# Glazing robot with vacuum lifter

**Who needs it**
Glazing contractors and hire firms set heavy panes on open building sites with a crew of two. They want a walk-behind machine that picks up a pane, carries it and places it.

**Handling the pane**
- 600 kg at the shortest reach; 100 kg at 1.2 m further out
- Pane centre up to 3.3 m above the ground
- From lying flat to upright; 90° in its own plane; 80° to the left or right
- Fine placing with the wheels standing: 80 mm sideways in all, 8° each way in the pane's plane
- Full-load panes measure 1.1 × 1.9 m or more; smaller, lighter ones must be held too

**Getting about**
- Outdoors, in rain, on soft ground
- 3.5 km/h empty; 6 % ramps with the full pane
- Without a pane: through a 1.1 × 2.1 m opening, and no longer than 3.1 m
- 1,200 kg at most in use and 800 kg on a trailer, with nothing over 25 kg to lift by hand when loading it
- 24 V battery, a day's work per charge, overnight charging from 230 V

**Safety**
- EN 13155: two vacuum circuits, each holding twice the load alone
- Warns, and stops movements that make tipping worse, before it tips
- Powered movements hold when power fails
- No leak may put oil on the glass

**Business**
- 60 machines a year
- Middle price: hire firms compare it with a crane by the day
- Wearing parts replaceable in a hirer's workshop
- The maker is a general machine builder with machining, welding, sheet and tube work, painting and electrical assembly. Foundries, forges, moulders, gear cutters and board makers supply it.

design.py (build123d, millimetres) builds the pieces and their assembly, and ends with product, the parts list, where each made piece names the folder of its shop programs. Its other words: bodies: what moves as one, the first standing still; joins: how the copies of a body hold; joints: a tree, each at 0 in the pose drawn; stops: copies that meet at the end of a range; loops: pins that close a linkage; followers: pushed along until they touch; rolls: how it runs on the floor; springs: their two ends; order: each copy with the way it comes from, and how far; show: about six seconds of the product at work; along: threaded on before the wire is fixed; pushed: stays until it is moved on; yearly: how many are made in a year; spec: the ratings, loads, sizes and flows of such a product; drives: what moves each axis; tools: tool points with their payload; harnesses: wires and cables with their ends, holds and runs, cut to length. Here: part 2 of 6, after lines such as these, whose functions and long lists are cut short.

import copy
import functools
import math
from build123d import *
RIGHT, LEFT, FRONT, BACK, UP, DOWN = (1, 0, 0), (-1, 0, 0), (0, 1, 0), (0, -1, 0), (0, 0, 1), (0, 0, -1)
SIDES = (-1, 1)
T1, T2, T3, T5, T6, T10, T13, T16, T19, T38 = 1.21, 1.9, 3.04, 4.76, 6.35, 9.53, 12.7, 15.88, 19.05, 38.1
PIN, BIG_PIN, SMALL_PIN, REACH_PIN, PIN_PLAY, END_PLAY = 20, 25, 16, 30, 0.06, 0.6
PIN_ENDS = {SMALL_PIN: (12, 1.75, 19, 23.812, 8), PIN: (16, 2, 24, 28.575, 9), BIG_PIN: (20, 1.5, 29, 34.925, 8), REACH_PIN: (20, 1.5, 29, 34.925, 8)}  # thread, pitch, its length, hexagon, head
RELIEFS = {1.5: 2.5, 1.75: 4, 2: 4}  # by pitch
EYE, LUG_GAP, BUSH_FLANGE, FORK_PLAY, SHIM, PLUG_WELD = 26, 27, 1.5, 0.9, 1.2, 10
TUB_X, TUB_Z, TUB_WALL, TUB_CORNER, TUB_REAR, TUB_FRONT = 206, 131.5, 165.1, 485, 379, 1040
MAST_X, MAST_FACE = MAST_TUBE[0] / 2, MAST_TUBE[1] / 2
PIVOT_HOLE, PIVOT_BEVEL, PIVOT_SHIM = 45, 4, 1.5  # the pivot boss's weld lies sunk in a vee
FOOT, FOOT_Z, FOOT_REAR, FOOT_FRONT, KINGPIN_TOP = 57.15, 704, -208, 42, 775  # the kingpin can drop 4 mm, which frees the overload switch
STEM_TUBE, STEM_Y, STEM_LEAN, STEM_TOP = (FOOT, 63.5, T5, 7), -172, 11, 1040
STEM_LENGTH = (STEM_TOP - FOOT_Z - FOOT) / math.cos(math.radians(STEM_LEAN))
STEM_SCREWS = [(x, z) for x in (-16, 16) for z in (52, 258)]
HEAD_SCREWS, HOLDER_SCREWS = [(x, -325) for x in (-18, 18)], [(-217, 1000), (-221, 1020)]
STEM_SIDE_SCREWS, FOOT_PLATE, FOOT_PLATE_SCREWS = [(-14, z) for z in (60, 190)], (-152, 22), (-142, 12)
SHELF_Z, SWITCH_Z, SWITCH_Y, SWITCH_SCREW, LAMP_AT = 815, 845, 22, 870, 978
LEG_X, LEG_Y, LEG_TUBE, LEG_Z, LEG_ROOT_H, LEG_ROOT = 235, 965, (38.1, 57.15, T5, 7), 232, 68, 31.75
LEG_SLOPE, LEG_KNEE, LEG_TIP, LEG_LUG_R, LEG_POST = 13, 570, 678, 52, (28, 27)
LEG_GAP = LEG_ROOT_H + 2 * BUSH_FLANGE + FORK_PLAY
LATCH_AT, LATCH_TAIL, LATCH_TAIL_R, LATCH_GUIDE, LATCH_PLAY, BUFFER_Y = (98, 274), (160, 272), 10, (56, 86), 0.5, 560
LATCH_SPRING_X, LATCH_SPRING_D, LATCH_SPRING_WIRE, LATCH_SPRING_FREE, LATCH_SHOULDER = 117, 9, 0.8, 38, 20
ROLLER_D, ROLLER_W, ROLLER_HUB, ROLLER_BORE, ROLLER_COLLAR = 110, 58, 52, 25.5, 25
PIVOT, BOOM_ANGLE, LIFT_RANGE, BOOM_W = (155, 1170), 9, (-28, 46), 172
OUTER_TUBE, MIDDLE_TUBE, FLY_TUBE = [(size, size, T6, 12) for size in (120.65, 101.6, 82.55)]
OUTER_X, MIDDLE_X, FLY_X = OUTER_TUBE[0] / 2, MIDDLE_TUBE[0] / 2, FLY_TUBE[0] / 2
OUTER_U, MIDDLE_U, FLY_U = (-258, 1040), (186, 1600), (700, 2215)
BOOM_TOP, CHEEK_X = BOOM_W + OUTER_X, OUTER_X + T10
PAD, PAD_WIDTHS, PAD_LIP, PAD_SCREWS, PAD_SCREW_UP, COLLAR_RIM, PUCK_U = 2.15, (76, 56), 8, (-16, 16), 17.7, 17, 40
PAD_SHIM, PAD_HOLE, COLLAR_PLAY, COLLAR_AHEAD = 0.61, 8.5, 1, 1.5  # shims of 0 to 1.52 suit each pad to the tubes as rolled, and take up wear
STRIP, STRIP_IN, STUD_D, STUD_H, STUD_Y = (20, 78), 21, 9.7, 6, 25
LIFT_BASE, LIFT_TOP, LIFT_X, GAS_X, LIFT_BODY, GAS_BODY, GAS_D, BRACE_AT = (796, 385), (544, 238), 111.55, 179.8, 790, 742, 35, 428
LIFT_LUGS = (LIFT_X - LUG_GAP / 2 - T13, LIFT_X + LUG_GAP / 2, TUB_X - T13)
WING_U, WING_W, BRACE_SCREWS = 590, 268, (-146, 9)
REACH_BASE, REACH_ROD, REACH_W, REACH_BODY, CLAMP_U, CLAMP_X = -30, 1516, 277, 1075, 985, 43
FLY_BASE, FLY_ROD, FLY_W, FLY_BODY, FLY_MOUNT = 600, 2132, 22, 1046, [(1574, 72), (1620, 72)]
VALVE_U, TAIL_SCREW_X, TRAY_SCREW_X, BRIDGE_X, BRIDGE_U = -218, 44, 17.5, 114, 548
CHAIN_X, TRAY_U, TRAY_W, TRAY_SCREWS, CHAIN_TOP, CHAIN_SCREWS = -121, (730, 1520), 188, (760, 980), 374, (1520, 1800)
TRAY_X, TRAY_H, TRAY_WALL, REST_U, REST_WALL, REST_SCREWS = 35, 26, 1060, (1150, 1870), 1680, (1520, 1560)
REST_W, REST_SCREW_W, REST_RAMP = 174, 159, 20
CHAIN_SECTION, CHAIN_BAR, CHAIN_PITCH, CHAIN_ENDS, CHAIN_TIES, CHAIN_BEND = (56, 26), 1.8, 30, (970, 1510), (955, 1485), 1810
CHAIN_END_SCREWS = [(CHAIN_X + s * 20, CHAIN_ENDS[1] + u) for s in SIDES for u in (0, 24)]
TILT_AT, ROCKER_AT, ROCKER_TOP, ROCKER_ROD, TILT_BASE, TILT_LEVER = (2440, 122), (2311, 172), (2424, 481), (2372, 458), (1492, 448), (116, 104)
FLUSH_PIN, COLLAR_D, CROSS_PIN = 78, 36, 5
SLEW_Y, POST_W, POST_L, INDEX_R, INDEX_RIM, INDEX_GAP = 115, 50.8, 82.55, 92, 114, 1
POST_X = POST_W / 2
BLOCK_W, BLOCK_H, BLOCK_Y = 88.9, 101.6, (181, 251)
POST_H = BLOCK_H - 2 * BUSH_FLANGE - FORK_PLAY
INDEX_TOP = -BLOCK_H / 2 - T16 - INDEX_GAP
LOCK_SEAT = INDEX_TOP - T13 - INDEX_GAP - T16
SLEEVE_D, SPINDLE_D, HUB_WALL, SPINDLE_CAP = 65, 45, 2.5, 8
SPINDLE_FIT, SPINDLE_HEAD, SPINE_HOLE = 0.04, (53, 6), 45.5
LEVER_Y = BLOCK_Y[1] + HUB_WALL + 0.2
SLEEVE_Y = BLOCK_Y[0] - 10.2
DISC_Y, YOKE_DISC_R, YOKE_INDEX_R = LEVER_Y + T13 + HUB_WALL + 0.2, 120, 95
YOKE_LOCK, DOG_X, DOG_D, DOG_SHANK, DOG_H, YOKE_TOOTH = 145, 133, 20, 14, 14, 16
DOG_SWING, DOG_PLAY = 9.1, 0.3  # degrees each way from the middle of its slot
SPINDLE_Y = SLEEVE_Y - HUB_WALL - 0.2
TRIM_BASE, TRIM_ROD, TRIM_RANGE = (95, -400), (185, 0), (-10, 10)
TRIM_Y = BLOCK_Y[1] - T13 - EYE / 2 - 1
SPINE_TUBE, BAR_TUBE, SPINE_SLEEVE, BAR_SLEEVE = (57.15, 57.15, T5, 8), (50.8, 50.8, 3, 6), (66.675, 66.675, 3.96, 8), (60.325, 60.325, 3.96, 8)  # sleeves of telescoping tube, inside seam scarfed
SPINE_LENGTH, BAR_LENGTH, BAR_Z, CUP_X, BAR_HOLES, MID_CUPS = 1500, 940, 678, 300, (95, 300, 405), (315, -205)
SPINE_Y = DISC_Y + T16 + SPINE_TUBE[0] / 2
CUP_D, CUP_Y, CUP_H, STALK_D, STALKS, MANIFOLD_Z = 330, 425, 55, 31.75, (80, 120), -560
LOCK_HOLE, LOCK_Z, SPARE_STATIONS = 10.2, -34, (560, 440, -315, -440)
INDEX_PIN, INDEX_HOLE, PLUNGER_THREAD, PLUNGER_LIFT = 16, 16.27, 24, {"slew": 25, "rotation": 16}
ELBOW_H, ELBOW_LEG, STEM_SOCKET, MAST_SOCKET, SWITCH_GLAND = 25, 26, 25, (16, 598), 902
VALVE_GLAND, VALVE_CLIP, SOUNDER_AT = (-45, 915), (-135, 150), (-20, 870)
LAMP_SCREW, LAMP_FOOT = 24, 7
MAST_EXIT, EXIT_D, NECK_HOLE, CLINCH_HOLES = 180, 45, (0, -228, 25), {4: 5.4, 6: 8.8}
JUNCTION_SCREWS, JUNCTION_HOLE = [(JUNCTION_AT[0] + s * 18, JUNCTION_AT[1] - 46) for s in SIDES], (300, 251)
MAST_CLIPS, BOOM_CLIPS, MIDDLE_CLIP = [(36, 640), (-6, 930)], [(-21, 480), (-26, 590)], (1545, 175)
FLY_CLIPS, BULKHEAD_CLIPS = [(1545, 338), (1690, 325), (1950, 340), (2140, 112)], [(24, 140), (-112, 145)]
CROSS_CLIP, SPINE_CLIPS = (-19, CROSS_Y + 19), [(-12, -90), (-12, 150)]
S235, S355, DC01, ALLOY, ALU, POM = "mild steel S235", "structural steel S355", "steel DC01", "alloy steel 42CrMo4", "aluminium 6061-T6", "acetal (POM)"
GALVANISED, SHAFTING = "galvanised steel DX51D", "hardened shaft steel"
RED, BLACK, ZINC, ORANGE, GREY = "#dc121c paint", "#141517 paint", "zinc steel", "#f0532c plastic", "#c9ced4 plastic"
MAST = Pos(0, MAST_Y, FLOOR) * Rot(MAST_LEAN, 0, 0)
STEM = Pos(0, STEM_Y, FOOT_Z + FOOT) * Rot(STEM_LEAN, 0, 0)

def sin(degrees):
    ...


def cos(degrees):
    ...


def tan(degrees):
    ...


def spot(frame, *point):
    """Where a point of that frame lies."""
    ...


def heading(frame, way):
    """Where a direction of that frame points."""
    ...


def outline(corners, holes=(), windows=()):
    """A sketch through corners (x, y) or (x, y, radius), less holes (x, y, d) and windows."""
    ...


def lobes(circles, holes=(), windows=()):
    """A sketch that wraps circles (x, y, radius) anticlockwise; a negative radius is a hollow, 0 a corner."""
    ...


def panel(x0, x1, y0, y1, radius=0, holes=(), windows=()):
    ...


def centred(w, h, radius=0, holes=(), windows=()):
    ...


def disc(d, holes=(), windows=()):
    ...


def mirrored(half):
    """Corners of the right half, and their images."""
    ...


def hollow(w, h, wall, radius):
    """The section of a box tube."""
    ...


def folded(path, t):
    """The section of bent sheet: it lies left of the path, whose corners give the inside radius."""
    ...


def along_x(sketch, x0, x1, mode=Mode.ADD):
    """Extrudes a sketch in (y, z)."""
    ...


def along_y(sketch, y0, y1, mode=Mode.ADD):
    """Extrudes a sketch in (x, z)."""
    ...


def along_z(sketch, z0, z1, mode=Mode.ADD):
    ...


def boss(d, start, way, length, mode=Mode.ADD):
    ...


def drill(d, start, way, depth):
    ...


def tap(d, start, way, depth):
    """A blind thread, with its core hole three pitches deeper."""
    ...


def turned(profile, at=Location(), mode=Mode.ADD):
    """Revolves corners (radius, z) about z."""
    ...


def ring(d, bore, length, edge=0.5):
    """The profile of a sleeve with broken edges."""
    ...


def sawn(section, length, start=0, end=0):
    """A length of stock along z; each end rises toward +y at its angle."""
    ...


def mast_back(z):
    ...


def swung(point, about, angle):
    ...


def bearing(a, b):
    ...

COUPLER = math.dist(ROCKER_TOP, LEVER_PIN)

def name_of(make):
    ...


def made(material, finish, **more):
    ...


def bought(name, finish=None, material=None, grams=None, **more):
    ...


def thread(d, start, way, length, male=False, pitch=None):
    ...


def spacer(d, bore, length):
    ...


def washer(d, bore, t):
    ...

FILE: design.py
@made(GALVANISED, ZINC)
def make_foot_plate():
    with BuildPart() as part:
        extrude(panel(*FOOT_PLATE, -19, 19, 18, [(y, 0, 4.5) for y in FOOT_PLATE_SCREWS]), T2)
    return part.part


@made(S355, BLACK)
def make_tiller_stem():
    back = -STEM_TUBE[1] / 2
    with BuildPart() as part:
        sawn(hollow(*STEM_TUBE), STEM_LENGTH, -STEM_LEAN, -STEM_LEAN)
        for x, z in STEM_SCREWS:
            drill(6, (x, back, z), FRONT, T5)
        drill(16, (0, back, STEM_SOCKET), FRONT, T5)
        for at in STEM_SIDE_SCREWS:
            drill(6, (-FOOT / 2, *at), RIGHT, T5)
        for y, z in HOLDER_SCREWS:
            drill(6, spot(STEM.inverse(), -FOOT / 2, y, z), RIGHT, T5)
    return part.part


@made(S235, BLACK)
def make_tiller_gusset():
    base, toe = FOOT_Z + FOOT, -70
    heel, top = STEM_Y + STEM_TUBE[1] / 2 / cos(STEM_LEAN), spot(STEM, 0, STEM_TUBE[1] / 2, 130)[1:]
    with BuildPart() as part:
        extrude(outline([(heel, base), (toe, base), (toe, base + 6), (heel + 16, base + 8, 45), (top[0] + 6, top[1] + 1), top]), T6)
    return part.part


@made(S355, BLACK)
def make_tiller_neck():
    with BuildPart() as part:
        extrude(panel(-34, 34, -345, -190, 12, [(*at, 9) for at in HEAD_SCREWS] + [NECK_HOLE]), T10)
    return part.part


@made(S235, RED)
def make_tiller_cover():
    with BuildPart() as part:
        extrude(panel(-FOOT / 2, FOOT / 2, 41, 272, 4, [(*at, 7) for at in STEM_SCREWS]), T3)
    return part.part


@made(GALVANISED, ZINC)
def make_pendant_holder():
    """A back with two wings, and an arm to the tiller stem."""
    r, left, right, back, edge = 2, -160, -62, -240, -FOOT / 2
    plate = [(left + 12, 988, 4), (edge - T2 - r, 988), (edge - T2 - r, 1032), (right - 12, 1032, 4), (right - 12, 1070), (right, 1085), (right, 1168), (right - 12, 1168)]
    plate += [((left + right) / 2, 1238, 30), (left + 12, 1168), (left, 1168), (left, 1085), (left + 12, 1070)]
    with BuildPart() as part:
        along_y(outline(plate), back, back + T2)
        along_z(folded([(left - r, back - 45), (left - r, back, r), (right + r, back, r), (right + r, back - 45)], T2), 1085, 1168)
        along_z(folded([(right, back), (edge, back, r), (edge, back + 36)], T2), 988, 1032)
        for y, z in HOLDER_SCREWS:
            drill(7, (edge, y, z), LEFT, T2)
    return part.part


TILLER_HEAD = "tiller head 24 V with butterfly throttle, belly switch and horn"
NECK_TOP, GRIP_X, THROTTLE = STEM_TOP + T10, 58, Pos(0, -490, 1090) * Rot(-8, 0, 0)


@bought(TILLER_HEAD, "#80858c plastic", "PA6-GF30", 1100, threads=[thread(8, (*at, NECK_TOP), UP, 16) for at in HEAD_SCREWS])
def make_tiller_head():
    plan = [(60, -515), (60, -455, 20), (76, -405, 50), (GRIP_X, -358, 20), (GRIP_X, -290, 12)]
    core = outline(mirrored([(x - 1, y - 1, *radius) for x, y, *radius in plan]))
    with BuildPart() as part:
        along_x(outline([(-290, NECK_TOP), (-290, 1098, 14), (-420, 1132, 120), (-515, 1130), (-515, 1040), (-380, 1036, 20), (-352, NECK_TOP)]), -80, 80)
        along_z(outline(mirrored(plan)), 1000, 1200, Mode.INTERSECT)
        along_z(panel(-90, 90, -530, -280, windows=[core]), 1090, 1091.2, Mode.SUBTRACT)  # seam of the two shells
        along_x(panel(-388, -362, 1100, 1111, 3), -71, 71)  # horn keys
        turned([(0, 0), (8, 0, 3), (8, 16), (0, 16)], Pos(0, -366, 1031))  # button under the head
        for at in HEAD_SCREWS:
            drill(8, (*at, NECK_TOP), UP, 16)
    return part.part


@bought(TILLER_HEAD, "#36383b plastic", "PA6-GF30", 300)
def make_tiller_grip():
    with BuildPart() as part:
        with BuildLine() as loop:
            FilletPolyline((88, 0), (212, 0), (192, 140), (GRIP_X - 6, 160), radius=48)
        sweep(Plane(loop.line @ 0, z_dir=loop.line % 0) * disc(34), loop.line)
        split(bisect_by=Plane.YZ.offset(GRIP_X), keep=Keep.TOP)
    return part.part


@bought(TILLER_HEAD, ORANGE, "PA6", 40)
def make_throttle_butterfly():
    with BuildPart() as part:
        extrude(lobes([(0, 0, 22), (-2, 36, 8), (-30, 38, 7), (-46, 0, -24), (-30, -34, 7), (-2, -32, 8)]), 28)
    return part.part


@bought(TILLER_HEAD, ORANGE, "PA6", 150)
def make_belly_switch():
    with BuildPart() as part:
        along_x(outline([(-515, 1036), (-515, 1134), (-552, 1130, 16), (-556, 1085, 90), (-540, 1036, 14)]), -59, 59)
        along_z(panel(-59, 59, -556, -480, 18), 1000, 1200, Mode.INTERSECT)
        for y, z in ((-556, 1110), (-556, 1088), (-552, 1066)):
            boss(8, (-70, y, z), RIGHT, 140, Mode.SUBTRACT)
    return part.part


@bought(TILLER_HEAD, "#2a55c4 plastic", "PA6", 20)
def make_tiller_keys():
    with BuildPart() as part:
        extrude(centred(84, 40, 14), 9, taper=15)
    return part.part


@made(S235, BLACK)
def make_overload_shelf():
    """Takes the spring over the kingpin, which lifts the tail off its thrust bearing while the rear wheels still carry weight."""
    with BuildPart() as part:
        along_x(folded([(-32, SHELF_Z), (mast_back(SHELF_Z), SHELF_Z, 6), (mast_back(SHELF_Z + 52), SHELF_Z + 52)], T5), -52, 52)
        drill(12, (0, 0, SHELF_Z), UP, T5)
    return part.part


@made(S235, BLACK)
def make_shelf_gusset():
    top = SHELF_Z + 46
    with BuildPart() as part:
        extrude(outline([(-32, SHELF_Z), (mast_back(SHELF_Z) - 1, SHELF_Z), (mast_back(top) - 1, top), (35, top, 12), (-32, SHELF_Z + 14)]), T5)
    return part.part


GUIDE_FLANGE = (37, 2)
SPRING_D, SPRING_WIRE, SPRING_COILS, SPRING_FREE, SPRING_Z = 31, 5, 4.25, 45, KINGPIN_TOP + GUIDE_FLANGE[1]
SPRING_FITTED = SHELF_Z - SPRING_Z


@made("spring steel", ZINC)
def make_overload_spring():
    """Preloaded to 600 N. That and the steering unit's own weight are what the rear tyres carry when the tail starts to rise."""
    return washer(SPRING_D, SPRING_D - 2 * SPRING_WIRE, SPRING_FITTED)


@made(POM, "black plastic")
def make_spring_guide():
    """Its greased flange lets the kingpin turn under the spring, and leads the spring up through the bushes"""
    bore, spigot, rim, seat, high, edge = 5.5, SPRING_D / 2 - SPRING_WIRE - 0.75, GUIDE_FLANGE[0] / 2, GUIDE_FLANGE[1], 20, 0.5
    flange = [(bore + edge, 0), (rim - edge, 0), (rim, edge), (rim, seat - edge), (rim - edge, seat), (spigot, seat)]
    with BuildPart() as part:
        turned(flange + [(spigot, high - edge), (spigot - edge, high), (bore + edge, high), (bore, high - edge), (bore, edge)])
    return part.part


@made(S235, ZINC)
def make_switch_bracket():
    top = 948
    with BuildPart() as part:
        along_x(folded([(SWITCH_Y + T3, 885), (SWITCH_Y + T3, top, 4), (mast_back(top), top, 4), (mast_back(top + 42), top + 42)], T3), -25, 25)
        for s in SIDES:
            drill(7, spot(MAST, s * 12, 1 - MAST_FACE, SWITCH_SCREW), heading(MAST, BACK), T3 + 2)
            drill(CLINCH_HOLES[4], (s * 16, SWITCH_Y, SWITCH_Z + 55), FRONT, T3)
    return part.part


@bought("plunger limit switch 24 V 6 A, IP67", "#8d9bc0 paint", "zinc", 380)
def make_overload_switch():
    """Drawn with its plunger pressed 2 mm past the switching point: it opens when the tail has risen that far on the spring."""
    with BuildPart() as part:
        along_y(panel(-34, 34, 33, 90, 5, [(s * 16, 55, 4.5) for s in SIDES]), -14, SWITCH_Y)
        along_y(panel(-24, 24, 63, 86, 4), -18, -14)
        turned([(0, 0), (5, 0), (5, 12), (13, 12), (13, 33), (0, 33)])
    return part.part


@bought("amber LED marker lamp 24 V 1 W, with 2.8 mm tabs", "#e07a18 plastic", "PC", 35)
def make_warning_lamp():
    with BuildPart() as part:
        with BuildSketch():
            Ellipse(36, 16)
        extrude(amount=LAMP_FOOT)
        extrude(centred(34, 20, 9), 13, taper=10)
        for s in SIDES:
            drill(4.5, (s * LAMP_SCREW, 0, 0), UP, LAMP_FOOT)
    return part.part


@bought("flange buzzer 9 to 30 V 0.5 W, 95 dB, IP67, with 2.8 mm tabs", "black plastic", "PA6", 25)
def make_warning_buzzer():
    """Sounds with the lamp at low vacuum and at overload"""
    with BuildPart() as part:
        extrude(centred(60, 32, 15, [(s * LAMP_SCREW, 0, 4.5) for s in SIDES]), LAMP_FOOT)
        turned([(0, 0), (15, 0), (15, 20, 3), (3, 20), (3, 16), (0, 16)])
    return part.part


# ---------------------------------------------------------------- support legs

LEG_LENGTH = (LEG_KNEE - LEG_ROOT) / cos(LEG_SLOPE)
LEG_END = LEG_TIP + 25.4


def leg_top(x):
    return LEG_Z + LEG_TUBE[1] / 2 / cos(LEG_SLOPE) - (x - LEG_ROOT) * tan(LEG_SLOPE)


# The latch's spring stands square on the leg under the latch's tail, with a screw's head in each end
LEG_UP, LEG_FRAME = (sin(LEG_SLOPE), 0, cos(LEG_SLOPE)), Plane((LEG_ROOT, 0, LEG_Z), FRONT, (cos(LEG_SLOPE), 0, -sin(LEG_SLOPE))).location
LATCH_SPRING = (LATCH_TAIL[1] - leg_top(LATCH_TAIL[0])) * cos(LEG_SLOPE) - LATCH_TAIL_R
LATCH_SEATS = [Vector(LATCH_SPRING_X, 0, leg_top(LATCH_SPRING_X)) + Vector(LEG_UP) * rise for rise in (0, LATCH_SPRING)]


@made(S355, BLACK)
def make_leg_lug():
    wall, half = TUB_X - LEG_X, T10 / 2 + LATCH_PLAY
    notches = [panel(40, 60, -half, half), panel(-half, half, -70, -40)]
    with BuildPart() as part:
        extrude(outline([(wall, -LEG_LUG_R), (LEG_LUG_R, -LEG_LUG_R, 46), (LEG_LUG_R, LEG_LUG_R, 30), (wall, LEG_LUG_R)], [(0, 0, PIN)], notches), T10)
    return part.part


@made(S355, BLACK)
def make_leg_stop():
    with BuildPart() as part:
        sawn(disc(15.875), LEG_GAP)
    return part.part


@made(S355, RED)
def make_leg_root():
    with BuildPart() as part:
        sawn(panel(-LEG_TUBE[0] / 2, LEG_ROOT, -LEG_TUBE[0] / 2, LEG_TUBE[0] / 2, 0, [(0, 0, PIN + 3)]), LEG_ROOT_H)
    return part.part


@made(S355, RED)
def make_leg_tube():
    with BuildPart() as part:
        sawn(hollow(*LEG_TUBE), LEG_LENGTH, -LEG_SLOPE, -LEG_SLOPE / 2)
        drill(4, spot(LEG_FRAME.inverse(), *LATCH_SEATS[0]), BACK, T5)
    return part.part


@made(S355, RED)
def make_leg_toe():
    with BuildPart() as part:
        sawn(hollow(*LEG_TUBE), LEG_TIP - LEG_KNEE, LEG_SLOPE / 2)
        drill(7, (0, -LEG_TUBE[1] / 2, 50), FRONT, T5)  # drain
    return part.part


@made(S355, RED, threads=[thread(16, (0, 0, 0), UP, LEG_END - LEG_TIP)])
def make_leg_end():
    with BuildPart() as part:
        sawn(centred(*LEG_TUBE[:2], 0, [(0, 0, 16)]), LEG_END - LEG_TIP)
    return part.part


@made(S355, RED)
def make_latch_ear():
    (x, z), nose = LATCH_AT, LATCH_GUIDE[0]
    with BuildPart() as part:
        extrude(lobes([(nose, leg_top(nose), 0), (x + 14, leg_top(x + 14), 0), (x, z, 12), (nose + 5, z - 3, 5)], [(x, z, 8.3)]), T10)
    return part.part


@made(S355, RED)
def make_latch_guide():
    """With the ear it takes a knock on the leg close to the latch's nose."""
    a, b = LATCH_GUIDE
    with BuildPart() as part:
        extrude(outline([(a, leg_top(a)), (b, leg_top(b)), (b, leg_top(b) + 10, 4), (a, LATCH_AT[1] + 2, 4)]), T10)
    return part.part


# The latch lifts until its tail meets the leg
LATCH_LIFT = bearing(LATCH_AT, LATCH_TAIL) + LEG_SLOPE + math.degrees(math.asin(((LATCH_AT[1] - leg_top(LATCH_AT[0])) * cos(LEG_SLOPE) - LATCH_TAIL_R) / math.dist(LATCH_AT, LATCH_TAIL)))


@made(S355, ZINC)
def make_leg_latch():
    (x, z), seat = LATCH_AT, LATCH_SEATS[1]
    foot, throat = (68, leg_top(68) + 6 / cos(LEG_SLOPE), 6), swung((seat.X - 9, seat.Z - 4), (seat.X, seat.Z), -LEG_SLOPE)
    with BuildPart() as part:
        extrude(lobes([(47, z - 1, 5.5), foot, (x - 1, z - 7, 10), (*throat, -4), (*LATCH_TAIL, LATCH_TAIL_R), (x, z, 12)], [(x, z, 8.3)]), T10)
        tap(4, (seat.X, seat.Z, T10 / 2), (sin(LEG_SLOPE), cos(LEG_SLOPE), 0), 9.5)
    return part.part


@made("spring steel", ZINC)
def make_latch_spring():
    return washer(LATCH_SPRING_D, LATCH_SPRING_D - 2 * LATCH_SPRING_WIRE, LATCH_SPRING)


@made(POM, "white plastic")
def make_leg_roller():
    r = ROLLER_D / 2
    with BuildPart() as part:
        turned([(ROLLER_BORE / 2, 0), (r, 0, 8), (r, ROLLER_W, 12), (19, ROLLER_W), (19, ROLLER_HUB), (ROLLER_BORE / 2, ROLLER_HUB)])
    return part.part


ROLLER_AXLE = ROLLER_COLLAR + ROLLER_HUB + FORK_PLAY


@made(S355, ZINC)
def make_roller_axle():
    r = ROLLER_BORE / 2 - 0.15
    with BuildPart() as part:
        turned([(8.5, 0), (16, 0), (16.5, 0.5), (16.5, ROLLER_COLLAR), (r, ROLLER_COLLAR), (r, ROLLER_AXLE - 0.5), (r - 0.5, ROLLER_AXLE), (8.5, ROLLER_AXLE)])
    return part.part


BUFFER_H = LEG_X - LEG_TUBE[0] / 2 - TUB_X


@bought("rubber buffer 25 x 10 with M6 stud", "black rubber", "rubber", 12, threads=[thread(6, (0, 0, 0), DOWN, 6, male=True)])
def make_leg_buffer():
    with BuildPart() as part:
        turned([(0, -6), (3, -6), (3, 0), (12.5, 0), (12.5, BUFFER_H, 2), (0, BUFFER_H)])
    return part.part


# ---------------------------------------------------------------- boom

# The boom tubes lie along their own z, with +y up and +x to the machine's left.


@made(S355, BLACK)
def make_outer_boom():
    with BuildPart() as part:
        sawn(hollow(*OUTER_TUBE), OUTER_U[1] - COLLAR_AHEAD - OUTER_U[0])
        drill(6, (-OUTER_X, VALVE_CLIP[1] - BOOM_W, VALVE_CLIP[0] - OUTER_U[0]), RIGHT, T6)
        for s in SIDES:
            for u in (VALVE_U, CLAMP_U):
                drill(6, (s * CLAMP_X, OUTER_X, u - OUTER_U[0]), BACK, T6)
        for s, (x, u) in zip(SIDES, BOOM_CLIPS):
            drill(6, (-x, s * OUTER_X, u - OUTER_U[0]), (0, -s, 0), T6)
    return part.part


def inner_boom(tube, ends):
    with BuildPart() as part:
        sawn(hollow(*tube), ends[1] - COLLAR_AHEAD - ends[0])
        drill(20, (-tube[0] / 2, 0, PUCK_U), RIGHT, tube[0])
        for x in SIDES:
            for s in SIDES:
                drill(10, (x * (tube[0] / 2 - STRIP_IN), -tube[0] / 2, PUCK_U + s * STUD_Y), FRONT, tube[0])
    return part.part


@made(S355, RED)
def make_middle_boom():
    return inner_boom(MIDDLE_TUBE, MIDDLE_U)


@made(S355, RED)
def make_fly_boom():
    return inner_boom(FLY_TUBE, FLY_U)


def collar(tube, inner):
    """Stiffens a mouth, and carries its four pads."""
    screws = [(*swung((x, inner + PAD_SCREW_UP), (0, 0), a), 6) for a in range(0, 360, 90) for x in PAD_SCREWS]
    with BuildPart() as part:
        extrude(centred(tube[0] + 2 * COLLAR_RIM, tube[0] + 2 * COLLAR_RIM, 16, screws, [Pos(0, COLLAR_PLAY / 2) * centred(tube[0] + COLLAR_PLAY, tube[0] + COLLAR_PLAY, tube[3])]), T16)
    return part.part


@made(S355, BLACK)
def make_outer_collar():
    return collar(OUTER_TUBE, MIDDLE_X)


@made(S355, RED)
def make_middle_collar():
    return collar(MIDDLE_TUBE, FLY_X)


PAD_PLAY, PAD_LENGTH, PAD_H = OUTER_X - T6 - MIDDLE_X - PAD - PAD_SHIM, 60, 25


def mouth_pad(width):
    with BuildPart() as part:
        along_x(outline([(-PAD_LENGTH, 0), (PAD_LIP, 0), (PAD_LIP, PAD_H), (0, PAD_H), (0, PAD), (-PAD_LENGTH, PAD)]), -width / 2, width / 2)
        for x in PAD_SCREWS:
            drill(PAD_HOLE, (x, PAD_LIP, PAD_SCREW_UP - PAD_PLAY), BACK, PAD_LIP)
    return part.part


@made(POM, "black plastic")
def make_wide_wear_pad():
    return mouth_pad(PAD_WIDTHS[0])


@made(POM, "black plastic")
def make_wear_pad():
    return mouth_pad(PAD_WIDTHS[1])


@made(POM, "black plastic")
def make_wear_strip():
    """Bears close to the tubes' corners, where their walls are stiff"""
    with BuildPart() as part:
        extrude(centred(*STRIP), PAD)
        for s in SIDES:
            boss(STUD_D, (0, s * STUD_Y, PAD), UP, STUD_H)
    return part.part


@made(S235, BLACK)
def make_pad_keeper():
    with BuildPart() as part:
        extrude(centred(PAD_WIDTHS[1], 14, 2, [(x, 0, 6.6) for x in PAD_SCREWS]), T3)
    return part.part


@made(POM, "black plastic")
def make_wear_puck():
    with BuildPart() as part:
        turned([(6, -6), (9.4, -6), (9.95, -5.5), (9.95, 0), (25, 0), (25, PAD - 0.8), (24.2, PAD), (6, PAD)])  # its bore holds grease
    return part.part


def mouth_shim(width):
    """Lies on the pad's back, and hangs on its screws."""
    with BuildPart() as part:
        along_x(folded([(-PAD_LENGTH, PAD), (0, PAD, 0.7), (0, PAD_H)], PAD_SHIM), -width / 2, width / 2)
        for x in PAD_SCREWS:
            drill(PAD_HOLE, (x, 0, PAD_SCREW_UP - PAD_PLAY), BACK, PAD_SHIM)
    return part.part


@made(GALVANISED, ZINC)
def make_wide_pad_shim():
    return mouth_shim(PAD_WIDTHS[0])


@made(GALVANISED, ZINC)
def make_pad_shim():
    return mouth_shim(PAD_WIDTHS[1])


@made(GALVANISED, ZINC)
def make_strip_shim():
    with BuildPart() as part:
        extrude(centred(*STRIP, 2, [(0, s * STUD_Y, 10) for s in SIDES]), PAD_SHIM)
    return part.part


@made(GALVANISED, ZINC)
def make_puck_shim():
    return washer(50, 20.2, PAD_SHIM)


@made(S355, BLACK)
def make_boom_cheek():
    edge = [(0, 0, 80), (330, 18, -100), (600, 138, 20), (605, 270, 15), (495, 265, 20), (440, 262, -26), (362, 276, -40), (262, 325, 46)]
    edge += [(170, 252, -30), (62, 252, -30), (REACH_BASE, REACH_W, 28), (-62, 130, 20)]
    holes = [(0, 0, BIG_PIN), (REACH_BASE, REACH_W, REACH_PIN), (262, 325, 50), (120, 38, 60), (*LIFT_TOP, 18), (*JUNCTION_HOLE, 22)] + [(*at, 6) for at in JUNCTION_SCREWS]
    with BuildPart() as part:
        extrude(lobes(edge, holes), T10)
    return part.part


@made(S355, BLACK)
def make_pivot_doubler():
    with BuildPart() as part:
        extrude(disc(136, [(0, 0, BIG_PIN)]), T6)
    return part.part


LIFT_GRIP = TUB_X - LIFT_LUGS[0]
LIFT_SEAT, LIFT_BOSS = LIFT_LUGS[0] - CHEEK_X, LIFT_LUGS[0] + T13 - CHEEK_X

@made(S355, BLACK, threads=[thread(16, (0, 0, 0), UP, LIFT_SEAT)])
def make_lift_boss():
    """Once welded, it carries the jig in which both wing lugs are drilled and reamed, so that all three bores lie in line."""
    with BuildPart() as part:
        turned([(8, 0), (21.5, 0), (21.5, LIFT_BOSS - 1), (20.5, LIFT_BOSS), (PIN / 2 + 0.5, LIFT_BOSS), (PIN / 2, LIFT_BOSS - 0.5), (PIN / 2, LIFT_SEAT), (8, LIFT_SEAT)])
    return part.part


@made(S355, BLACK)
def make_wing_front():
    with BuildPart() as part:
        extrude(outline([(CHEEK_X, 170), (90, 208, 20), (TUB_X, 212, 6), (TUB_X, WING_W), (CHEEK_X, WING_W)]), T13)
    return part.part


@made(S355, BLACK)
def make_wing_top():
    with BuildPart() as part:
        extrude(outline([(CHEEK_X, 490), (140, 490, 20), (TUB_X, 516, 6), (TUB_X, WING_U + T13, 3), (CHEEK_X, WING_U + T13)], [(BRIDGE_X, BRIDGE_U, 6)]), T10)
    return part.part


@made(S355, BLACK)
def make_wing_lug():
    u, w = LIFT_TOP
    with BuildPart() as part:
        extrude(lobes([(u, w, 22), (WING_U, w - 12, 0), (WING_U, WING_W, 0), (u - 23, WING_W, 0)], [(u, w, PIN)]), T13)
    return part.part


@made(GALVANISED, ZINC)
def make_cable_bridge():
    w = WING_W + T10
    with BuildPart() as part:
        along_y(folded(mirrored([(-BRIDGE_X - 12, w), (-92, w, 2), (-60, 318, 2)]), T2), BRIDGE_U - 48, BRIDGE_U + 48)
        for s in SIDES:
            drill(7, (s * BRIDGE_X, BRIDGE_U, w), UP, T2)
    return part.part


@made(S235, BLACK)
def make_tail_tab():
    with BuildPart() as part:
        extrude(panel(TAIL_SCREW_X - 12, OUTER_X - T6, -16, 16, 0, [(TAIL_SCREW_X, 0, 8)]), T10)
    return part.part


@made(S235, BLACK)
def make_tail_cover():
    with BuildPart() as part:
        extrude(centred(124, 120, 10, [(s * TAIL_SCREW_X, 0, 9) for s in SIDES]), T6)
    return part.part


CLAMP_FOOT = 13


@made(ALU, "aluminium")
def make_actuator_clamp():
    top = REACH_W - BOOM_TOP + 27
    with BuildPart() as part:
        extrude(outline(mirrored([(27.2, top, 14), (27.2, 0), (54, 0), (54, CLAMP_FOOT, 2), (36.5, CLAMP_FOOT), (36.5, top + 5, 4)])), T19)
        for s in SIDES:
            drill(6.6, (s * CLAMP_X, 0, T19 / 2), FRONT, CLAMP_FOOT)
    return part.part


@made(S235, BLACK)
def make_tray_bracket():
    with BuildPart() as part:
        extrude(outline([(-OUTER_X, -30), (-OUTER_X, 30), (CHAIN_X - 28, 18, 6), (CHAIN_X - 28, -18, 6)], [(CHAIN_X + s * TRAY_SCREW_X, 0, 6) for s in SIDES]), T10)
    return part.part


@made(GALVANISED, ZINC)
def make_chain_rest():
    """Slides out from under the tray with the middle section, and so lies under the chain's loop at every reach; each end is a ramp."""
    (rear, front), wall = REST_U, -TRAY_X - 3
    with BuildPart() as part:
        along_y(folded([(wall, TRAY_W + TRAY_H - REST_W), (wall, 0, 2), (TRAY_X - T2, 0, 2), (TRAY_X - T2, -TRAY_H)], T2), rear + 2 * REST_RAMP, front - 2 * REST_RAMP)
        along_z(panel(2 * wall, 5 - TRAY_X, rear, REST_WALL), 0, 2 * TRAY_H, Mode.SUBTRACT)
        along_x(folded([(rear, -10), (rear + REST_RAMP, 0, 2), (front - REST_RAMP, 0, 2), (front, -10)], T2), 5 - TRAY_X, TRAY_X - 8)
        for u in REST_SCREWS:
            drill(7, (TRAY_X, u, REST_SCREW_W - REST_W), LEFT, T2)
    return part.part


@made(S235, RED)
def make_rest_bracket():
    x = CHAIN_X + TRAY_X
    with BuildPart() as part:
        extrude(panel(x, -MIDDLE_X - T10, REST_SCREWS[0] - 14, REST_SCREWS[1] + 14), T13)
        for u in REST_SCREWS:
            tap(6, (x, u, T13 / 2), RIGHT, 14)
    return part.part


@made(GALVANISED, ZINC)
def make_chain_tray():
    with BuildPart() as part:
        along_y(folded(mirrored([(-TRAY_X, TRAY_H), (-TRAY_X, 0, 2)]), T2), *TRAY_U)
        along_z(panel(-2 * TRAY_X, 6 - TRAY_X, TRAY_WALL, TRAY_U[1]), 0, TRAY_H, Mode.SUBTRACT)
        for s in SIDES:
            drill(6, (s * 8, CHAIN_TIES[0], 0), UP, T2)
            for u in TRAY_SCREWS:
                drill(7, (s * TRAY_SCREW_X, u, 0), UP, T2)
    return part.part


@made(S355, RED)
def make_middle_cheek():
    """Takes the upper actuator's rod, and carries the lower actuator."""
    front = MIDDLE_U[1] - T16
    edge = [(1490, 130, 0), (*FLY_MOUNT[0], 22), (*FLY_MOUNT[1], 22), (front, 102, 0), (front, 235, 0), (REACH_ROD, REACH_W, 28)]
    with BuildPart() as part:
        extrude(lobes(edge, [(REACH_ROD, REACH_W, REACH_PIN), (*MIDDLE_CLIP, 6)] + [(*at, 13) for at in FLY_MOUNT]), T10)
    return part.part


@made(S355, RED)
def make_fly_cheek():
    """The nose, with the arm that reaches back to the tilt actuator's eye."""
    edge = [(FLY_ROD, FLY_W, 24), (2235, 52, -45), (*TILT_AT, 32), (2195, 350, 32), (1580, 425, -38), (*TILT_BASE, 30), (1500, 336, 16), (2020, 280, -40), (2075, 135, 15)]
    with BuildPart() as part:
        extrude(lobes(edge, [(*at, PIN) for at in ((FLY_ROD, FLY_W), ROCKER_AT)] + [(*at, BIG_PIN) for at in (TILT_AT, TILT_BASE)] + [(*at, 6) for at in FLY_CLIPS]), T13)
    return part.part


@made(S355, RED)
def make_arm_tie():
    with BuildPart() as part:
        extrude(centred(2 * FLY_X, 44), T10)
    return part.part


CHEEK_OUT = FLY_X + T13
CHAIN_SCREW_X = -66


@made(S235, RED)
def make_chain_guide():
    """Keeps the chain's loop off the arm."""
    x = CHAIN_X + 33
    with BuildPart() as part:
        along_y(folded([(-CHEEK_OUT, CHAIN_TOP), (x, CHAIN_TOP, 3), (x, 228)], T3), 1490, 1850)
        along_x(outline([(1490, 400), (1490, 320, 8), (1660, 312, 10), (1705, 230, 14), (1835, 230, 20), (1850, 290, 20), (1850, 400)]), -200, 0, Mode.INTERSECT)
        for u in CHAIN_SCREWS:
            drill(CLINCH_HOLES[6], (CHAIN_SCREW_X, u, CHAIN_TOP), DOWN, T3)
    return part.part


@made(GALVANISED, ZINC)
def make_chain_cover():
    with BuildPart() as part:
        along_y(folded([(CHAIN_X - 33, CHAIN_TOP - 20), (CHAIN_X - 33, CHAIN_TOP, 2), (-CHEEK_OUT - 3, CHAIN_TOP)], T2), 1460, 1830)
        for u in CHAIN_SCREWS:
            drill(7, (CHAIN_SCREW_X, u, CHAIN_TOP), UP, T2)
        for at in CHAIN_END_SCREWS:
            drill(4.5, (*at, CHAIN_TOP), UP, T2)
    return part.part


# ---------------------------------------------------------------- tilt linkage and head


@made(S355, ZINC)
def make_rocker():
    with BuildPart() as part:
        extrude(lobes([(*ROCKER_AT, 26), (*ROCKER_TOP, 23), (*ROCKER_ROD, 26)], [(*ROCKER_AT, PIN + 3), (*ROCKER_TOP, PIN), (*ROCKER_ROD, BIG_PIN)]), T13)
    return part.part


@made(S355, ZINC)
def make_coupler():
    with BuildPart() as part:
        extrude(lobes([(0, 0, 22), (COUPLER, 0, 22)], [(0, 0, PIN + 3), (COUPLER, 0, PIN + 3)]), T13)
    return part.part


CHEEK_LOW, CHEEK_FOOT = -44, (14, 70)


@made(S355, ZINC)
def make_head_cheek():
    """Its lever hooks over the slew fork, and its foot reaches under it to the index plate."""
    front, (heel, toe) = SLEW_Y - 12, CHEEK_FOOT
    edge = [(0, 0, 32), (heel, INDEX_TOP, 0), (toe, INDEX_TOP, 0), (toe + 6, CHEEK_LOW - 6, -6), (front, CHEEK_LOW, 0), (front, 40, 0), (86, 57, -17), (*TILT_LEVER, 28), (38, 70, 34)]
    with BuildPart() as part:
        extrude(lobes(edge, [(0, 0, BIG_PIN + 3), (*TILT_LEVER, PIN)]), T13)
        drill(CROSS_PIN, (TILT_LEVER[0], TILT_LEVER[1] + 30, T13 / 2), BACK, 70)
    return part.part


@made(S355, ZINC)
def make_tilt_boss():
    """Ties the head's cheeks together, and lengthens the seats of the tilt bushes"""
    with BuildPart() as part:
        sawn(disc(47.625, [(0, 0, BIG_PIN + 3)]), POST_W)
    return part.part


@made(S355, ZINC)
def make_slew_post():
    with BuildPart() as part:
        sawn(panel(-POST_X, POST_X, POST_X - POST_L, POST_X, 0, [(0, 0, BIG_PIN + 3)]), POST_H)
    return part.part


@made(S355, ZINC)
def make_slew_index_plate():
    """Five stations; its ears stop the trim arm at a quarter turn"""
    stop, ear, rear, x, heel = -BLOCK_W / 2, BLOCK_Y[1] - SLEW_Y, -66, POST_X + T13, CHEEK_FOOT[0] - SLEW_Y
    edge = mirrored([(x, heel, 3), (x, rear, 3), (ear, rear, 8), (ear, stop, 2), (INDEX_RIM, stop, 4), (INDEX_RIM, INDEX_RIM, INDEX_RIM - 1)])
    with BuildPart() as part:
        extrude(outline(edge, [(0, 0, 50)] + [(*swung((INDEX_R, 0), (0, 0), a), INDEX_HOLE) for a in range(0, 181, 45)]), T13)
    return part.part


def fork_lug():
    x, front = BLOCK_W / 2, BLOCK_Y[1] - SLEW_Y
    extrude(lobes([(0, 0, 32), (x, 55, 0), (x, front, 0), (-x, front, 0), (-x, 55, 0)], [(0, 0, BIG_PIN)]), T16)


@made(S355, ZINC)
def make_upper_fork_lug():
    with BuildPart() as part:
        fork_lug()
    return part.part


@made(S355, ZINC)
def make_lower_fork_lug():
    with BuildPart() as part:
        fork_lug()
        drill(INDEX_HOLE, (0, INDEX_R, 0), UP, T16)
    return part.part


@made(S355, ZINC)
def make_slew_lock_bracket():
    """Holds the plunger under the index plate; the pin's tip enters the fork lug above it, in double shear"""
    x, front = BLOCK_W / 2 - 6, BLOCK_Y[1] - T13 - SLEW_Y
    with BuildPart() as part:
        extrude(lobes([(0, INDEX_R, 26), (x, front, 0), (-x, front, 0)], [(0, INDEX_R, PLUNGER_THREAD)]), T16)
    return part.part


@made(S355, ZINC)
def make_hub_block():
    with BuildPart() as part:
        sawn(centred(BLOCK_W, BLOCK_H, 0, [(0, 0, SLEEVE_D + 2 * HUB_WALL)]), BLOCK_Y[1] - BLOCK_Y[0])
    return part.part


@made(S355, ZINC)
def make_trim_arm():
    top, (x, z) = -BLOCK_H / 2 - T16, TRIM_BASE
    with BuildPart() as part:
        half, low = BLOCK_W / 2, LOCK_SEAT - 10
        edge = [(-half, top, 0), (-half, low, 0), (-half, low - 40, -28), (18, z, 17), (x, z, 17.1), (62, z + 30, -14), (half, low, 0), (half, top, 0)]
        extrude(lobes(edge, [(x, z, SMALL_PIN)]), T13)
    return part.part


YOKE_PLUNGER = swung((YOKE_INDEX_R, 0), (0, 0), YOKE_LOCK)
DOG_ENDS = [swung((DOG_X, 0), (0, 0), s * DOG_SWING) for s in SIDES]


@made(S355, ZINC)
def make_trim_lever():
    edge = [(*YOKE_PLUNGER, 26), (0, -8, 64), (*DOG_ENDS[0], 22), (*TRIM_ROD, 20), (*DOG_ENDS[1], 22)]
    with BuildPart() as part:
        extrude(lobes(edge, [(0, 0, SLEEVE_D + 0.2), (*YOKE_PLUNGER, PLUNGER_THREAD), (*TRIM_ROD, SMALL_PIN)]), T13)
        with BuildSketch():
            SlotArc(Edge.make_circle(DOG_X, start_angle=-DOG_SWING, end_angle=DOG_SWING), DOG_SHANK + DOG_PLAY)
        extrude(amount=T13, mode=Mode.SUBTRACT)
    return part.part


DOG_GRIP = T13 + END_PLAY


@made(ALLOY, ZINC)
def make_rotation_dog():
    """The yoke disc's tooth drives it to either end of its slot: half a turn each way and no more, so the hoses cannot wind up"""
    r, shank, top = DOG_D / 2, DOG_SHANK / 2, DOG_GRIP + DOG_H
    with BuildPart() as part:
        turned([(0, 0), (shank - 0.5, 0), (shank, 0.5), (shank, DOG_GRIP), (r, DOG_GRIP), (r, top - 1), (r - 1, top), (0, top)])
        tap(8, (0, 0, 0), UP, 17)
    return part.part


SLEEVE_LENGTH, CLIP_AT, CLIP = LEVER_Y + T13 - SLEEVE_Y, 4.9, 2.5
# Root diameter, start and width: the groove to DIN 471, and a relief that keeps the journal 22 mm from the welded end
SLEEVE_GROOVES = [(62, CLIP_AT, 2.65), (SLEEVE_D - 0.6, SLEEVE_LENGTH - 22, 9)]


@made(S355, ZINC)
def make_trim_sleeve():
    """The seats of its bushes are bored after it is welded into the lever"""
    r = (SLEEVE_D - PIN_PLAY) / 2
    with BuildPart() as part:
        turned(ring(2 * r, SPINDLE_D + 2 * HUB_WALL, SLEEVE_LENGTH))
        turned([(r, SLEEVE_LENGTH - 3), (r, SLEEVE_LENGTH), (r - 2.5, SLEEVE_LENGTH)], mode=Mode.SUBTRACT)  # bevel for the weld
        for root, start, width in SLEEVE_GROOVES:
            along_z(disc(70, [(0, 0, root)]), start, start + width, Mode.SUBTRACT)
    return part.part


@bought("circlip DIN 471 65 x 2.5", "blackened steel", "spring steel", 20, flexible=True)
def make_sleeve_circlip():
    with BuildPart() as part:
        extrude(disc(73, [(0, 0, 62)], [panel(-3, 3, 25, 40)]), CLIP)
    return part.part


SPINDLE_SHANK, SPINDLE_JOURNAL = SPINE_Y + SPINE_TUBE[0] / 2 - SPINDLE_Y, DISC_Y - SPINDLE_Y


@made(S355, ZINC)
def make_yoke_spindle():
    """Goes through both walls of the spine and is pressed into the disc. The spine lies behind its head, whose weld stays in view"""
    r, seat, head, top = (SPINDLE_D - PIN_PLAY) / 2, (SPINDLE_D + SPINDLE_FIT) / 2, SPINDLE_HEAD[0] / 2, SPINDLE_SHANK + SPINDLE_HEAD[1]
    with BuildPart() as part:
        turned([(0, 0), (r - 1, 0), (r, 1), (r, SPINDLE_JOURNAL), (seat, SPINDLE_JOURNAL + 1), (seat, SPINDLE_SHANK), (head, SPINDLE_SHANK), (head, top - 1), (head - 1, top), (0, top)])
        tap(12, (0, 0, 0), UP, 28)
    return part.part


@made(S355, ZINC)
def make_spindle_cap():
    return spacer(58, 13, SPINDLE_CAP)


@made(S355, ZINC)
def make_yoke_disc():
    stations = [(*swung((YOKE_INDEX_R, 0), (0, 0), YOKE_LOCK + a), INDEX_HOLE) for a in range(0, 360, 45)]
    with BuildPart() as part:
        extrude(disc(2 * YOKE_DISC_R, [(0, 0, SPINDLE_D), *stations]), T16)
        extrude(panel(-DOG_X - 9, 8 - YOKE_DISC_R, -YOKE_TOOTH / 2, YOKE_TOOTH / 2, 3), T16)
    return part.part


# ---------------------------------------------------------------- yoke


@made(S355, ZINC)
def make_spine():
    with BuildPart() as part:
        along_z(hollow(*SPINE_TUBE), -SPINE_LENGTH / 2, SPINE_LENGTH / 2)
        drill(SPINE_HOLE, (0, SPINE_TUBE[1] / 2, 0), BACK, SPINE_TUBE[1])
        for s in SIDES:
            drill(6, (SPINE_TUBE[0] / 2, 0, MANIFOLD_Z + s * 32), LEFT, T5)
        for at in SPINE_CLIPS:
            drill(6, (SPINE_TUBE[0] / 2, *at), LEFT, T5)
        for z in (BAR_Z, *MID_CUPS, *SPARE_STATIONS, -BAR_Z):
            drill(LOCK_HOLE, (SPINE_TUBE[0] / 2, 0, z + LOCK_Z), LEFT, SPINE_TUBE[0])
    return part.part


BAR_STOP = BAR_LENGTH / 2 - 12


@made(S355, ZINC)
def make_crossbar():
    half = BAR_TUBE[0] / 2
    with BuildPart() as part:
        along_z(hollow(*BAR_TUBE), -BAR_LENGTH / 2, BAR_LENGTH / 2)
        for s in SIDES:
            for z in BAR_HOLES:
                drill(LOCK_HOLE, (-half, 0, s * z), RIGHT, 2 * half)
            drill(6.6, (0, half, s * BAR_STOP), BACK, T3)
    return part.part


SPINE_LOCK, BAR_LOCK = (LOCK_Z, FRONT), (0, LEFT)


def lock_seat(tube, lock):
    """Where a sleeve's lock pin goes in."""
    return Vector(0, 0, lock[0]) + Vector(lock[1]) * tube[0] / 2


def sleeve(tube, length, lock):
    """A lock pin carries the load; the clamp lever only takes up the play."""
    with BuildPart() as part:
        along_z(hollow(*tube), -length / 2, length / 2)
        drill(11, (0, -tube[0] / 2, 0), FRONT, tube[2])
        drill(LOCK_HOLE, lock_seat(tube, lock), -Vector(lock[1]), tube[0])
    return part.part


@made(S355, ZINC)
def make_crossbar_socket():
    return sleeve(SPINE_SLEEVE, 120, SPINE_LOCK)


@made(S355, ZINC)
def make_spine_slider():
    return sleeve(SPINE_SLEEVE, 95, SPINE_LOCK)


@made(S355, ZINC)
def make_crossbar_slider():
    return sleeve(BAR_SLEEVE, 70, BAR_LOCK)


def lock_pin(grip):
    with BuildPart() as part:
        turned([(0, -grip - 9), (4, -grip - 9), (5, -grip - 8), (5, 0), (8, 0), (8, 14, 3), (0, 14)])
        along_y(outline(mirrored([(5, -grip - 3.5), (5.8, -grip - 1.5), (5.8, -grip)])), -1.5, 1.5)  # its two balls
    return part.part


@bought("ball lock pin 10 x 67 with spring", "black plastic", "stainless steel 303", 60)
def make_spine_lock_pin():
    return lock_pin(67)


@bought("ball lock pin 10 x 61 with spring", "black plastic", "stainless steel 303", 55)
def make_bar_lock_pin():
    return lock_pin(61)


CLAMP_NUT = 12


@made(S235, ZINC)
def make_clamp_boss():
    with BuildPart() as part:
        sawn(disc(22.225, [(0, 0, 10)]), CLAMP_NUT)
    return part.part


STALK_WALL = T6


def stalk(length):
    with BuildPart() as part:
        sawn(disc(STALK_D, [(0, 0, STALK_D - 2 * STALK_WALL)]), length)
    return part.part


@made(S355, ZINC)
def make_short_stalk():
    return stalk(STALKS[0])


@made(S355, ZINC)
def make_long_stalk():
    return stalk(STALKS[1])


@bought("adjustable clamp lever M10 x 20", "black plastic", "zinc", 90, threads=[thread(10, (0, 0, 0), DOWN, 20, male=True)])
def make_clamp_lever():
    with BuildPart() as part:
        turned([(0, -20), (4, -20), (5, -19), (5, 0), (9, 0), (9, 28, 3), (0, 28)])
        along_y(lobes([(0, 19, 7), (72, 38, 5)]), -5, 5)
    return part.part


CUP, CUP_PORT = "vacuum suction cup 330 mm with backing plate and hose elbow", (0, 72, -6)


@bought(CUP, "#c4c6c4 paint", "aluminium A356", 1900, threads=[thread(16, (0, 0, 0), UP, 24)])
def make_suction_cup_plate():
    with BuildPart() as part:
        turned([(8, 0), (28, 0, 3), (32, 18, 4), (108, 24, 3), (108, 32), (116, 32), (116, 38), (0, 38), (0, 26), (8, 26)])
        boss(18, (*CUP_PORT[:2], 30), DOWN, 45)
        drill(6, (*CUP_PORT[:2], 38), DOWN, 47)
        drill(5, CUP_PORT, FRONT, 10)
        with PolarLocations(88, 8, 22.5):
            with Locations((0, 0, 24)):
                Cylinder(3, 8, mode=Mode.SUBTRACT)
    return part.part


@bought(CUP, "#4d5560 rubber", "rubber EPDM", 1200)
def make_suction_cup_seal():
    r = CUP_D / 2
    with BuildPart() as part:
        turned([(108, 27), (135, 28, 20), (r - 8, 42, 10), (r, CUP_H - 3), (r, CUP_H), (r - 14, CUP_H), (125, 44), (95, 44), (95, 38), (116, 38), (116, 32), (108, 32)])
    return part.part


MANIFOLD, COUPLING = (50, 46, 56), 12
# Each circuit has one diagonal pair of cups and one middle cup, so that it holds the pane about its middle if the other fails.
# Cups in order: upper middle, lower middle, upper left, upper right, lower left, lower right. Gallery A lies next to the spine, B outside it
CUP_CIRCUITS = "ABABBA"
CUP_COUPLINGS = [((14, 23, 12), FRONT), ((-14, 23, 44), FRONT), ((14, 23, 26), FRONT), ((14, 23, 40), FRONT), ((8, 8, MANIFOLD[2]), UP), ((14, -23, 22), BACK)]


@bought("two-circuit vacuum manifold with six self-sealing quick couplings", "aluminium", ALU, 400)
def make_yoke_manifold():
    """Cups that a small pane does not cover are unplugged."""
    with BuildPart() as part:
        extrude(centred(30, 80, 4, [(0, s * 32, 6.6) for s in SIDES]), 5)
        extrude(centred(*MANIFOLD[:2], 3), MANIFOLD[2])
        for at, way in CUP_COUPLINGS:
            boss(13, at, way, COUPLING)
    return part.part


# ---------------------------------------------------------------- pins, spacers and bushes


def pin(d, grip):
    """A shoulder pin of quenched and tempered bar: the nut seats on the shoulder and leaves the joint free."""
    size, pitch, long, flats, head = PIN_ENDS[d]
    r, z, root = (d - PIN_PLAY) / 2, -grip - END_PLAY, size / 2 - 0.7 * pitch
    tip = [(0, z - long), (root, z - long), (size / 2, z - long + 0.7 * pitch), (size / 2, z - RELIEFS[pitch]), (root, z - RELIEFS[pitch]), (root, z)]
    with BuildPart() as part:
        with BuildSketch():
            RegularPolygon(flats / 2, 6, major_radius=False)
        extrude(amount=head)
        turned([(0, 0), (flats, 0), (flats, head - flats / 2 * tan(30)), (flats / 2 - 0.5, head), (0, head)], mode=Mode.INTERSECT)
        turned(tip + [(r - 0.5, z), (r, z + 0.5), (r, 0), (0, 0)])
    return part.part


GRIPS = {}


def shoulder_pin(d, grip):
    def enter(make):
        size, pitch, long, _, _ = PIN_ENDS[d]
        GRIPS[name_of(make)] = d, grip
        return made(ALLOY, ZINC, threads=[thread(size, (0, 0, -grip - END_PLAY - RELIEFS[pitch]), DOWN, long - RELIEFS[pitch], male=True, pitch=pitch)])(make)

    return enter


@shoulder_pin(BIG_PIN, 2 * (CHEEK_X + T6))
def make_boom_pin():
    return pin(*GRIPS["Boom pin"])


@shoulder_pin(BIG_PIN, BLOCK_H + 2 * T16 + FORK_PLAY - END_PLAY)  # more end play, for the tolerance of two plates
def make_slew_pin():
    return pin(*GRIPS["Slew pin"])


@shoulder_pin(REACH_PIN, 2 * CHEEK_X)
def make_reach_pin():
    return pin(*GRIPS["Reach pin"])


@shoulder_pin(REACH_PIN, 2 * (MIDDLE_X + T10))
def make_middle_pin():
    return pin(*GRIPS["Middle pin"])


@shoulder_pin(BIG_PIN, 2 * CHEEK_OUT)
def make_arm_pin():
    return pin(*GRIPS["Arm pin"])


@shoulder_pin(PIN, LIFT_GRIP)
def make_lift_pin():
    return pin(*GRIPS["Lift pin"])


@shoulder_pin(PIN, 2 * CHEEK_OUT)
def make_nose_pin():
    return pin(*GRIPS["Nose pin"])


@shoulder_pin(PIN, LEG_GAP + 2 * T10 - 3)
def make_leg_pin():
    return pin(*GRIPS["Leg pin"])


@shoulder_pin(PIN, POST_W + 2 * T13 - END_PLAY)
def make_link_pin():
    return pin(*GRIPS["Link pin"])


@shoulder_pin(SMALL_PIN, LUG_GAP + 2 * T6)
def make_clevis_pin():
    return pin(*GRIPS["Clevis pin"])


@shoulder_pin(SMALL_PIN, LEVER_Y + T13 - TRIM_Y + EYE / 2)
def make_trim_pin():
    return pin(*GRIPS["Trim pin"])


SPACERS = {"rocker": 12, "coupler": 21, "nose": 27.8, "middle": 37.3, "cheek": 46.8, "trim": 16}
ROD_COLLARS, LEVER_CROSS_PIN = [s * (POST_X - SPACERS["rocker"] / 2) for s in SIDES], POST_X + T13 / 2


def headless_pin(d, cross_holes):
    """Has no head, and so passes between the fly cheeks."""
    r = (d - PIN_PLAY) / 2
    with BuildPart() as part:
        turned([(0, 0), (r - 1, 0), (r, 1), (r, FLUSH_PIN - 1), (r - 1, FLUSH_PIN), (0, FLUSH_PIN)])
        for x in cross_holes:
            drill(CROSS_PIN, (0, d / 2, FLUSH_PIN / 2 + x), BACK, d)
    return part.part


@made(ALLOY, ZINC)
def make_flush_pin():
    return headless_pin(PIN, [LEVER_CROSS_PIN])


@made(ALLOY, ZINC)
def make_rod_pin():
    return headless_pin(BIG_PIN, ROD_COLLARS)


@made(S235, ZINC)
def make_rod_collar():
    """Welded to its rocker; a spring pin locks the rod pin in it."""
    with BuildPart() as part:
        turned(ring(COLLAR_D, BIG_PIN, SPACERS["rocker"]))
        drill(CROSS_PIN, (0, COLLAR_D / 2, SPACERS["rocker"] / 2), BACK, COLLAR_D)
    return part.part


@made(S235, ZINC)
def make_coupler_spacer():
    return spacer(28, PIN + 0.5, SPACERS["coupler"])


@made(S235, RED)
def make_nose_spacer():
    return spacer(28, PIN + 0.5, SPACERS["nose"])


@made(S235, RED)
def make_middle_spacer():
    return spacer(37.5, REACH_PIN + 0.5, SPACERS["middle"])


@made(S235, RED)
def make_arm_spacer():
    return spacer(33, BIG_PIN + 0.5, SPACERS["nose"])


@made(S235, BLACK)
def make_cheek_spacer():
    return spacer(37.5, REACH_PIN + 0.5, SPACERS["cheek"])


@made(S355, ZINC)
def make_trim_boss():
    return spacer(30, SMALL_PIN, SPACERS["trim"])


@bought("shim ring DIN 988 20 x 28 x 1.2", "steel", DC01, 3)
def make_shim():
    """Chosen at assembly to suit the welded nose"""
    return washer(28, PIN + 0.1, SHIM)


@bought("shim ring DIN 988 25 x 35 x 1.2", "steel", DC01, 4)
def make_tilt_shim():
    return washer(35, BIG_PIN + 0.1, SHIM)


@bought("shim ring DIN 988 25 x 35 x 1.5", "steel", DC01, 5)
def make_pivot_shim():
    """Chosen from 0.5 to 2 thick at assembly, to suit the boom's cheeks as rolled and welded"""
    return washer(35, BIG_PIN + 0.1, PIVOT_SHIM)


def flanged_bush(bore, wall, length, flange):
    """The flange lies on z = 0, the sleeve goes down."""
    b = bore / 2
    with BuildPart() as part:
        turned([(b, -length), (b + wall - 0.4, -length), (b + wall, 0.8 - length), (b + wall, 0), (flange / 2, 0), (flange / 2, wall), (b + 0.6, wall), (b, wall - 0.6)])
    return part.part


@bought("flanged plain bush, PTFE-lined bronze, 20 x 23 x 11.5", "bronze", "phosphor bronze", 13)
def make_link_bush():
    return flanged_bush(PIN, BUSH_FLANGE, 10, 30)


@bought("flanged plain bush, PTFE-lined bronze, 25 x 28 x 21.5", "bronze", "phosphor bronze", 27)
def make_pivot_bush():
    return flanged_bush(BIG_PIN, BUSH_FLANGE, 20, 35)


@bought("flanged plain bush, PTFE-lined bronze, 45 x 50 x 30", "bronze", "phosphor bronze", 110)
def make_spindle_bush():
    return flanged_bush(SPINDLE_D, HUB_WALL, 27.5, 60)


@bought("flanged plain bush, PTFE-lined bronze, 65 x 70 x 30", "bronze", "phosphor bronze", 160)
def make_sleeve_bush():
    return flanged_bush(SLEEVE_D, HUB_WALL, 27.5, 78)


PLUNGER_STUD = {"slew": 15, "rotation": 12}


def plunger(axis, finish, grams, body=False):
    threads = {"threads": [thread(PLUNGER_THREAD, (0, 0, 0), DOWN, PLUNGER_STUD[axis], male=True, pitch=1.5)]} if body else {}
    return bought(f"index plunger M24 x 1.5 with spring, hardened pin 16, stroke {PLUNGER_LIFT[axis]}", finish, ALLOY, grams, **threads)


def plunger_body(axis):
    stud, lift = PLUNGER_STUD[axis], PLUNGER_LIFT[axis]
    with BuildPart() as part:
        hexagon(30, 0, 10)
        boss(PLUNGER_THREAD, (0, 0, -stud), UP, stud + lift + 12)
        drill(INDEX_PIN + PIN_PLAY, (0, 0, -stud), UP, stud + lift + 12)
        drill(19.2, (0, 0, 2), UP, 4 + lift)
    return part.part


def plunger_pin(axis):
    r, tip, top = INDEX_PIN / 2, -PLUNGER_STUD[axis] - PLUNGER_LIFT[axis], PLUNGER_LIFT[axis] + 12.5
    with BuildPart() as part:
        turned([(0, tip), (r - 1, tip), (r, tip + 1), (r, 2), (9.5, 2), (9.5, 6), (r, 6), (r, top), (11, top), (11, top + 10), (17, top + 13, 2), (17, top + 22, 4), (0, top + 22)])
    return part.part


@plunger("rotation", ZINC, 110, body=True)
def make_plunger_body():
    return plunger_body("rotation")


@plunger("rotation", "black plastic", 120)
def make_plunger_pin():
    return plunger_pin("rotation")


@plunger("slew", ZINC, 130, body=True)
def make_slew_plunger_body():
    return plunger_body("slew")


@plunger("slew", "black plastic", 150)
def make_slew_plunger_pin():
    return plunger_pin("slew")


@bought("eye nut DIN 582 M16", "blackened steel", S235, 240, threads=[thread(16, (0, 0, 0), UP, 16)])
def make_eye_nut():
    with BuildPart() as part:
        with Locations(Pos(0, 0, 35) * Rot(90, 0, 0)):
            Torus(24.5, 7)
        turned([(0, 0), (17.5, 0), (16, 16), (0, 16)])
        drill(16, (0, 0, 0), UP, 26)
    return part.part


# ---------------------------------------------------------------- actuators

# Each stands on its rear eye, whose pin lies along x; the rod points to +z and the motor lies toward +y.
HEAVY = dict(pin=PIN, eye=19, case=(28, 105), r=38, offset=75, motor=265, tube=54, rod=30)
GEARED = HEAVY | dict(case=(28, 135), motor=295)  # with a third gear stage
STOUT = GEARED | dict(pin=REACH_PIN, eye=26, motor=275, rod=32)  # the lift's winding, which runs twice as fast on 24 V
COMPACT = GEARED | dict(pin=BIG_PIN, eye=22, offset=68, motor=255, rod=32)
LIGHT = dict(pin=SMALL_PIN, eye=15, case=(22, 80), r=28, offset=58, motor=175, tube=40, rod=22)
TUBE_FOOT, PISTON, GROMMET = 40, 20, 8


def eye(size, z, way):
    along_x(lobes([(0, z, size["eye"]), (way * 11, z + way * 33, 0), (-way * 11, z + way * 33, 0)], [(0, z, size["pin"])]), -EYE / 2, EYE / 2)
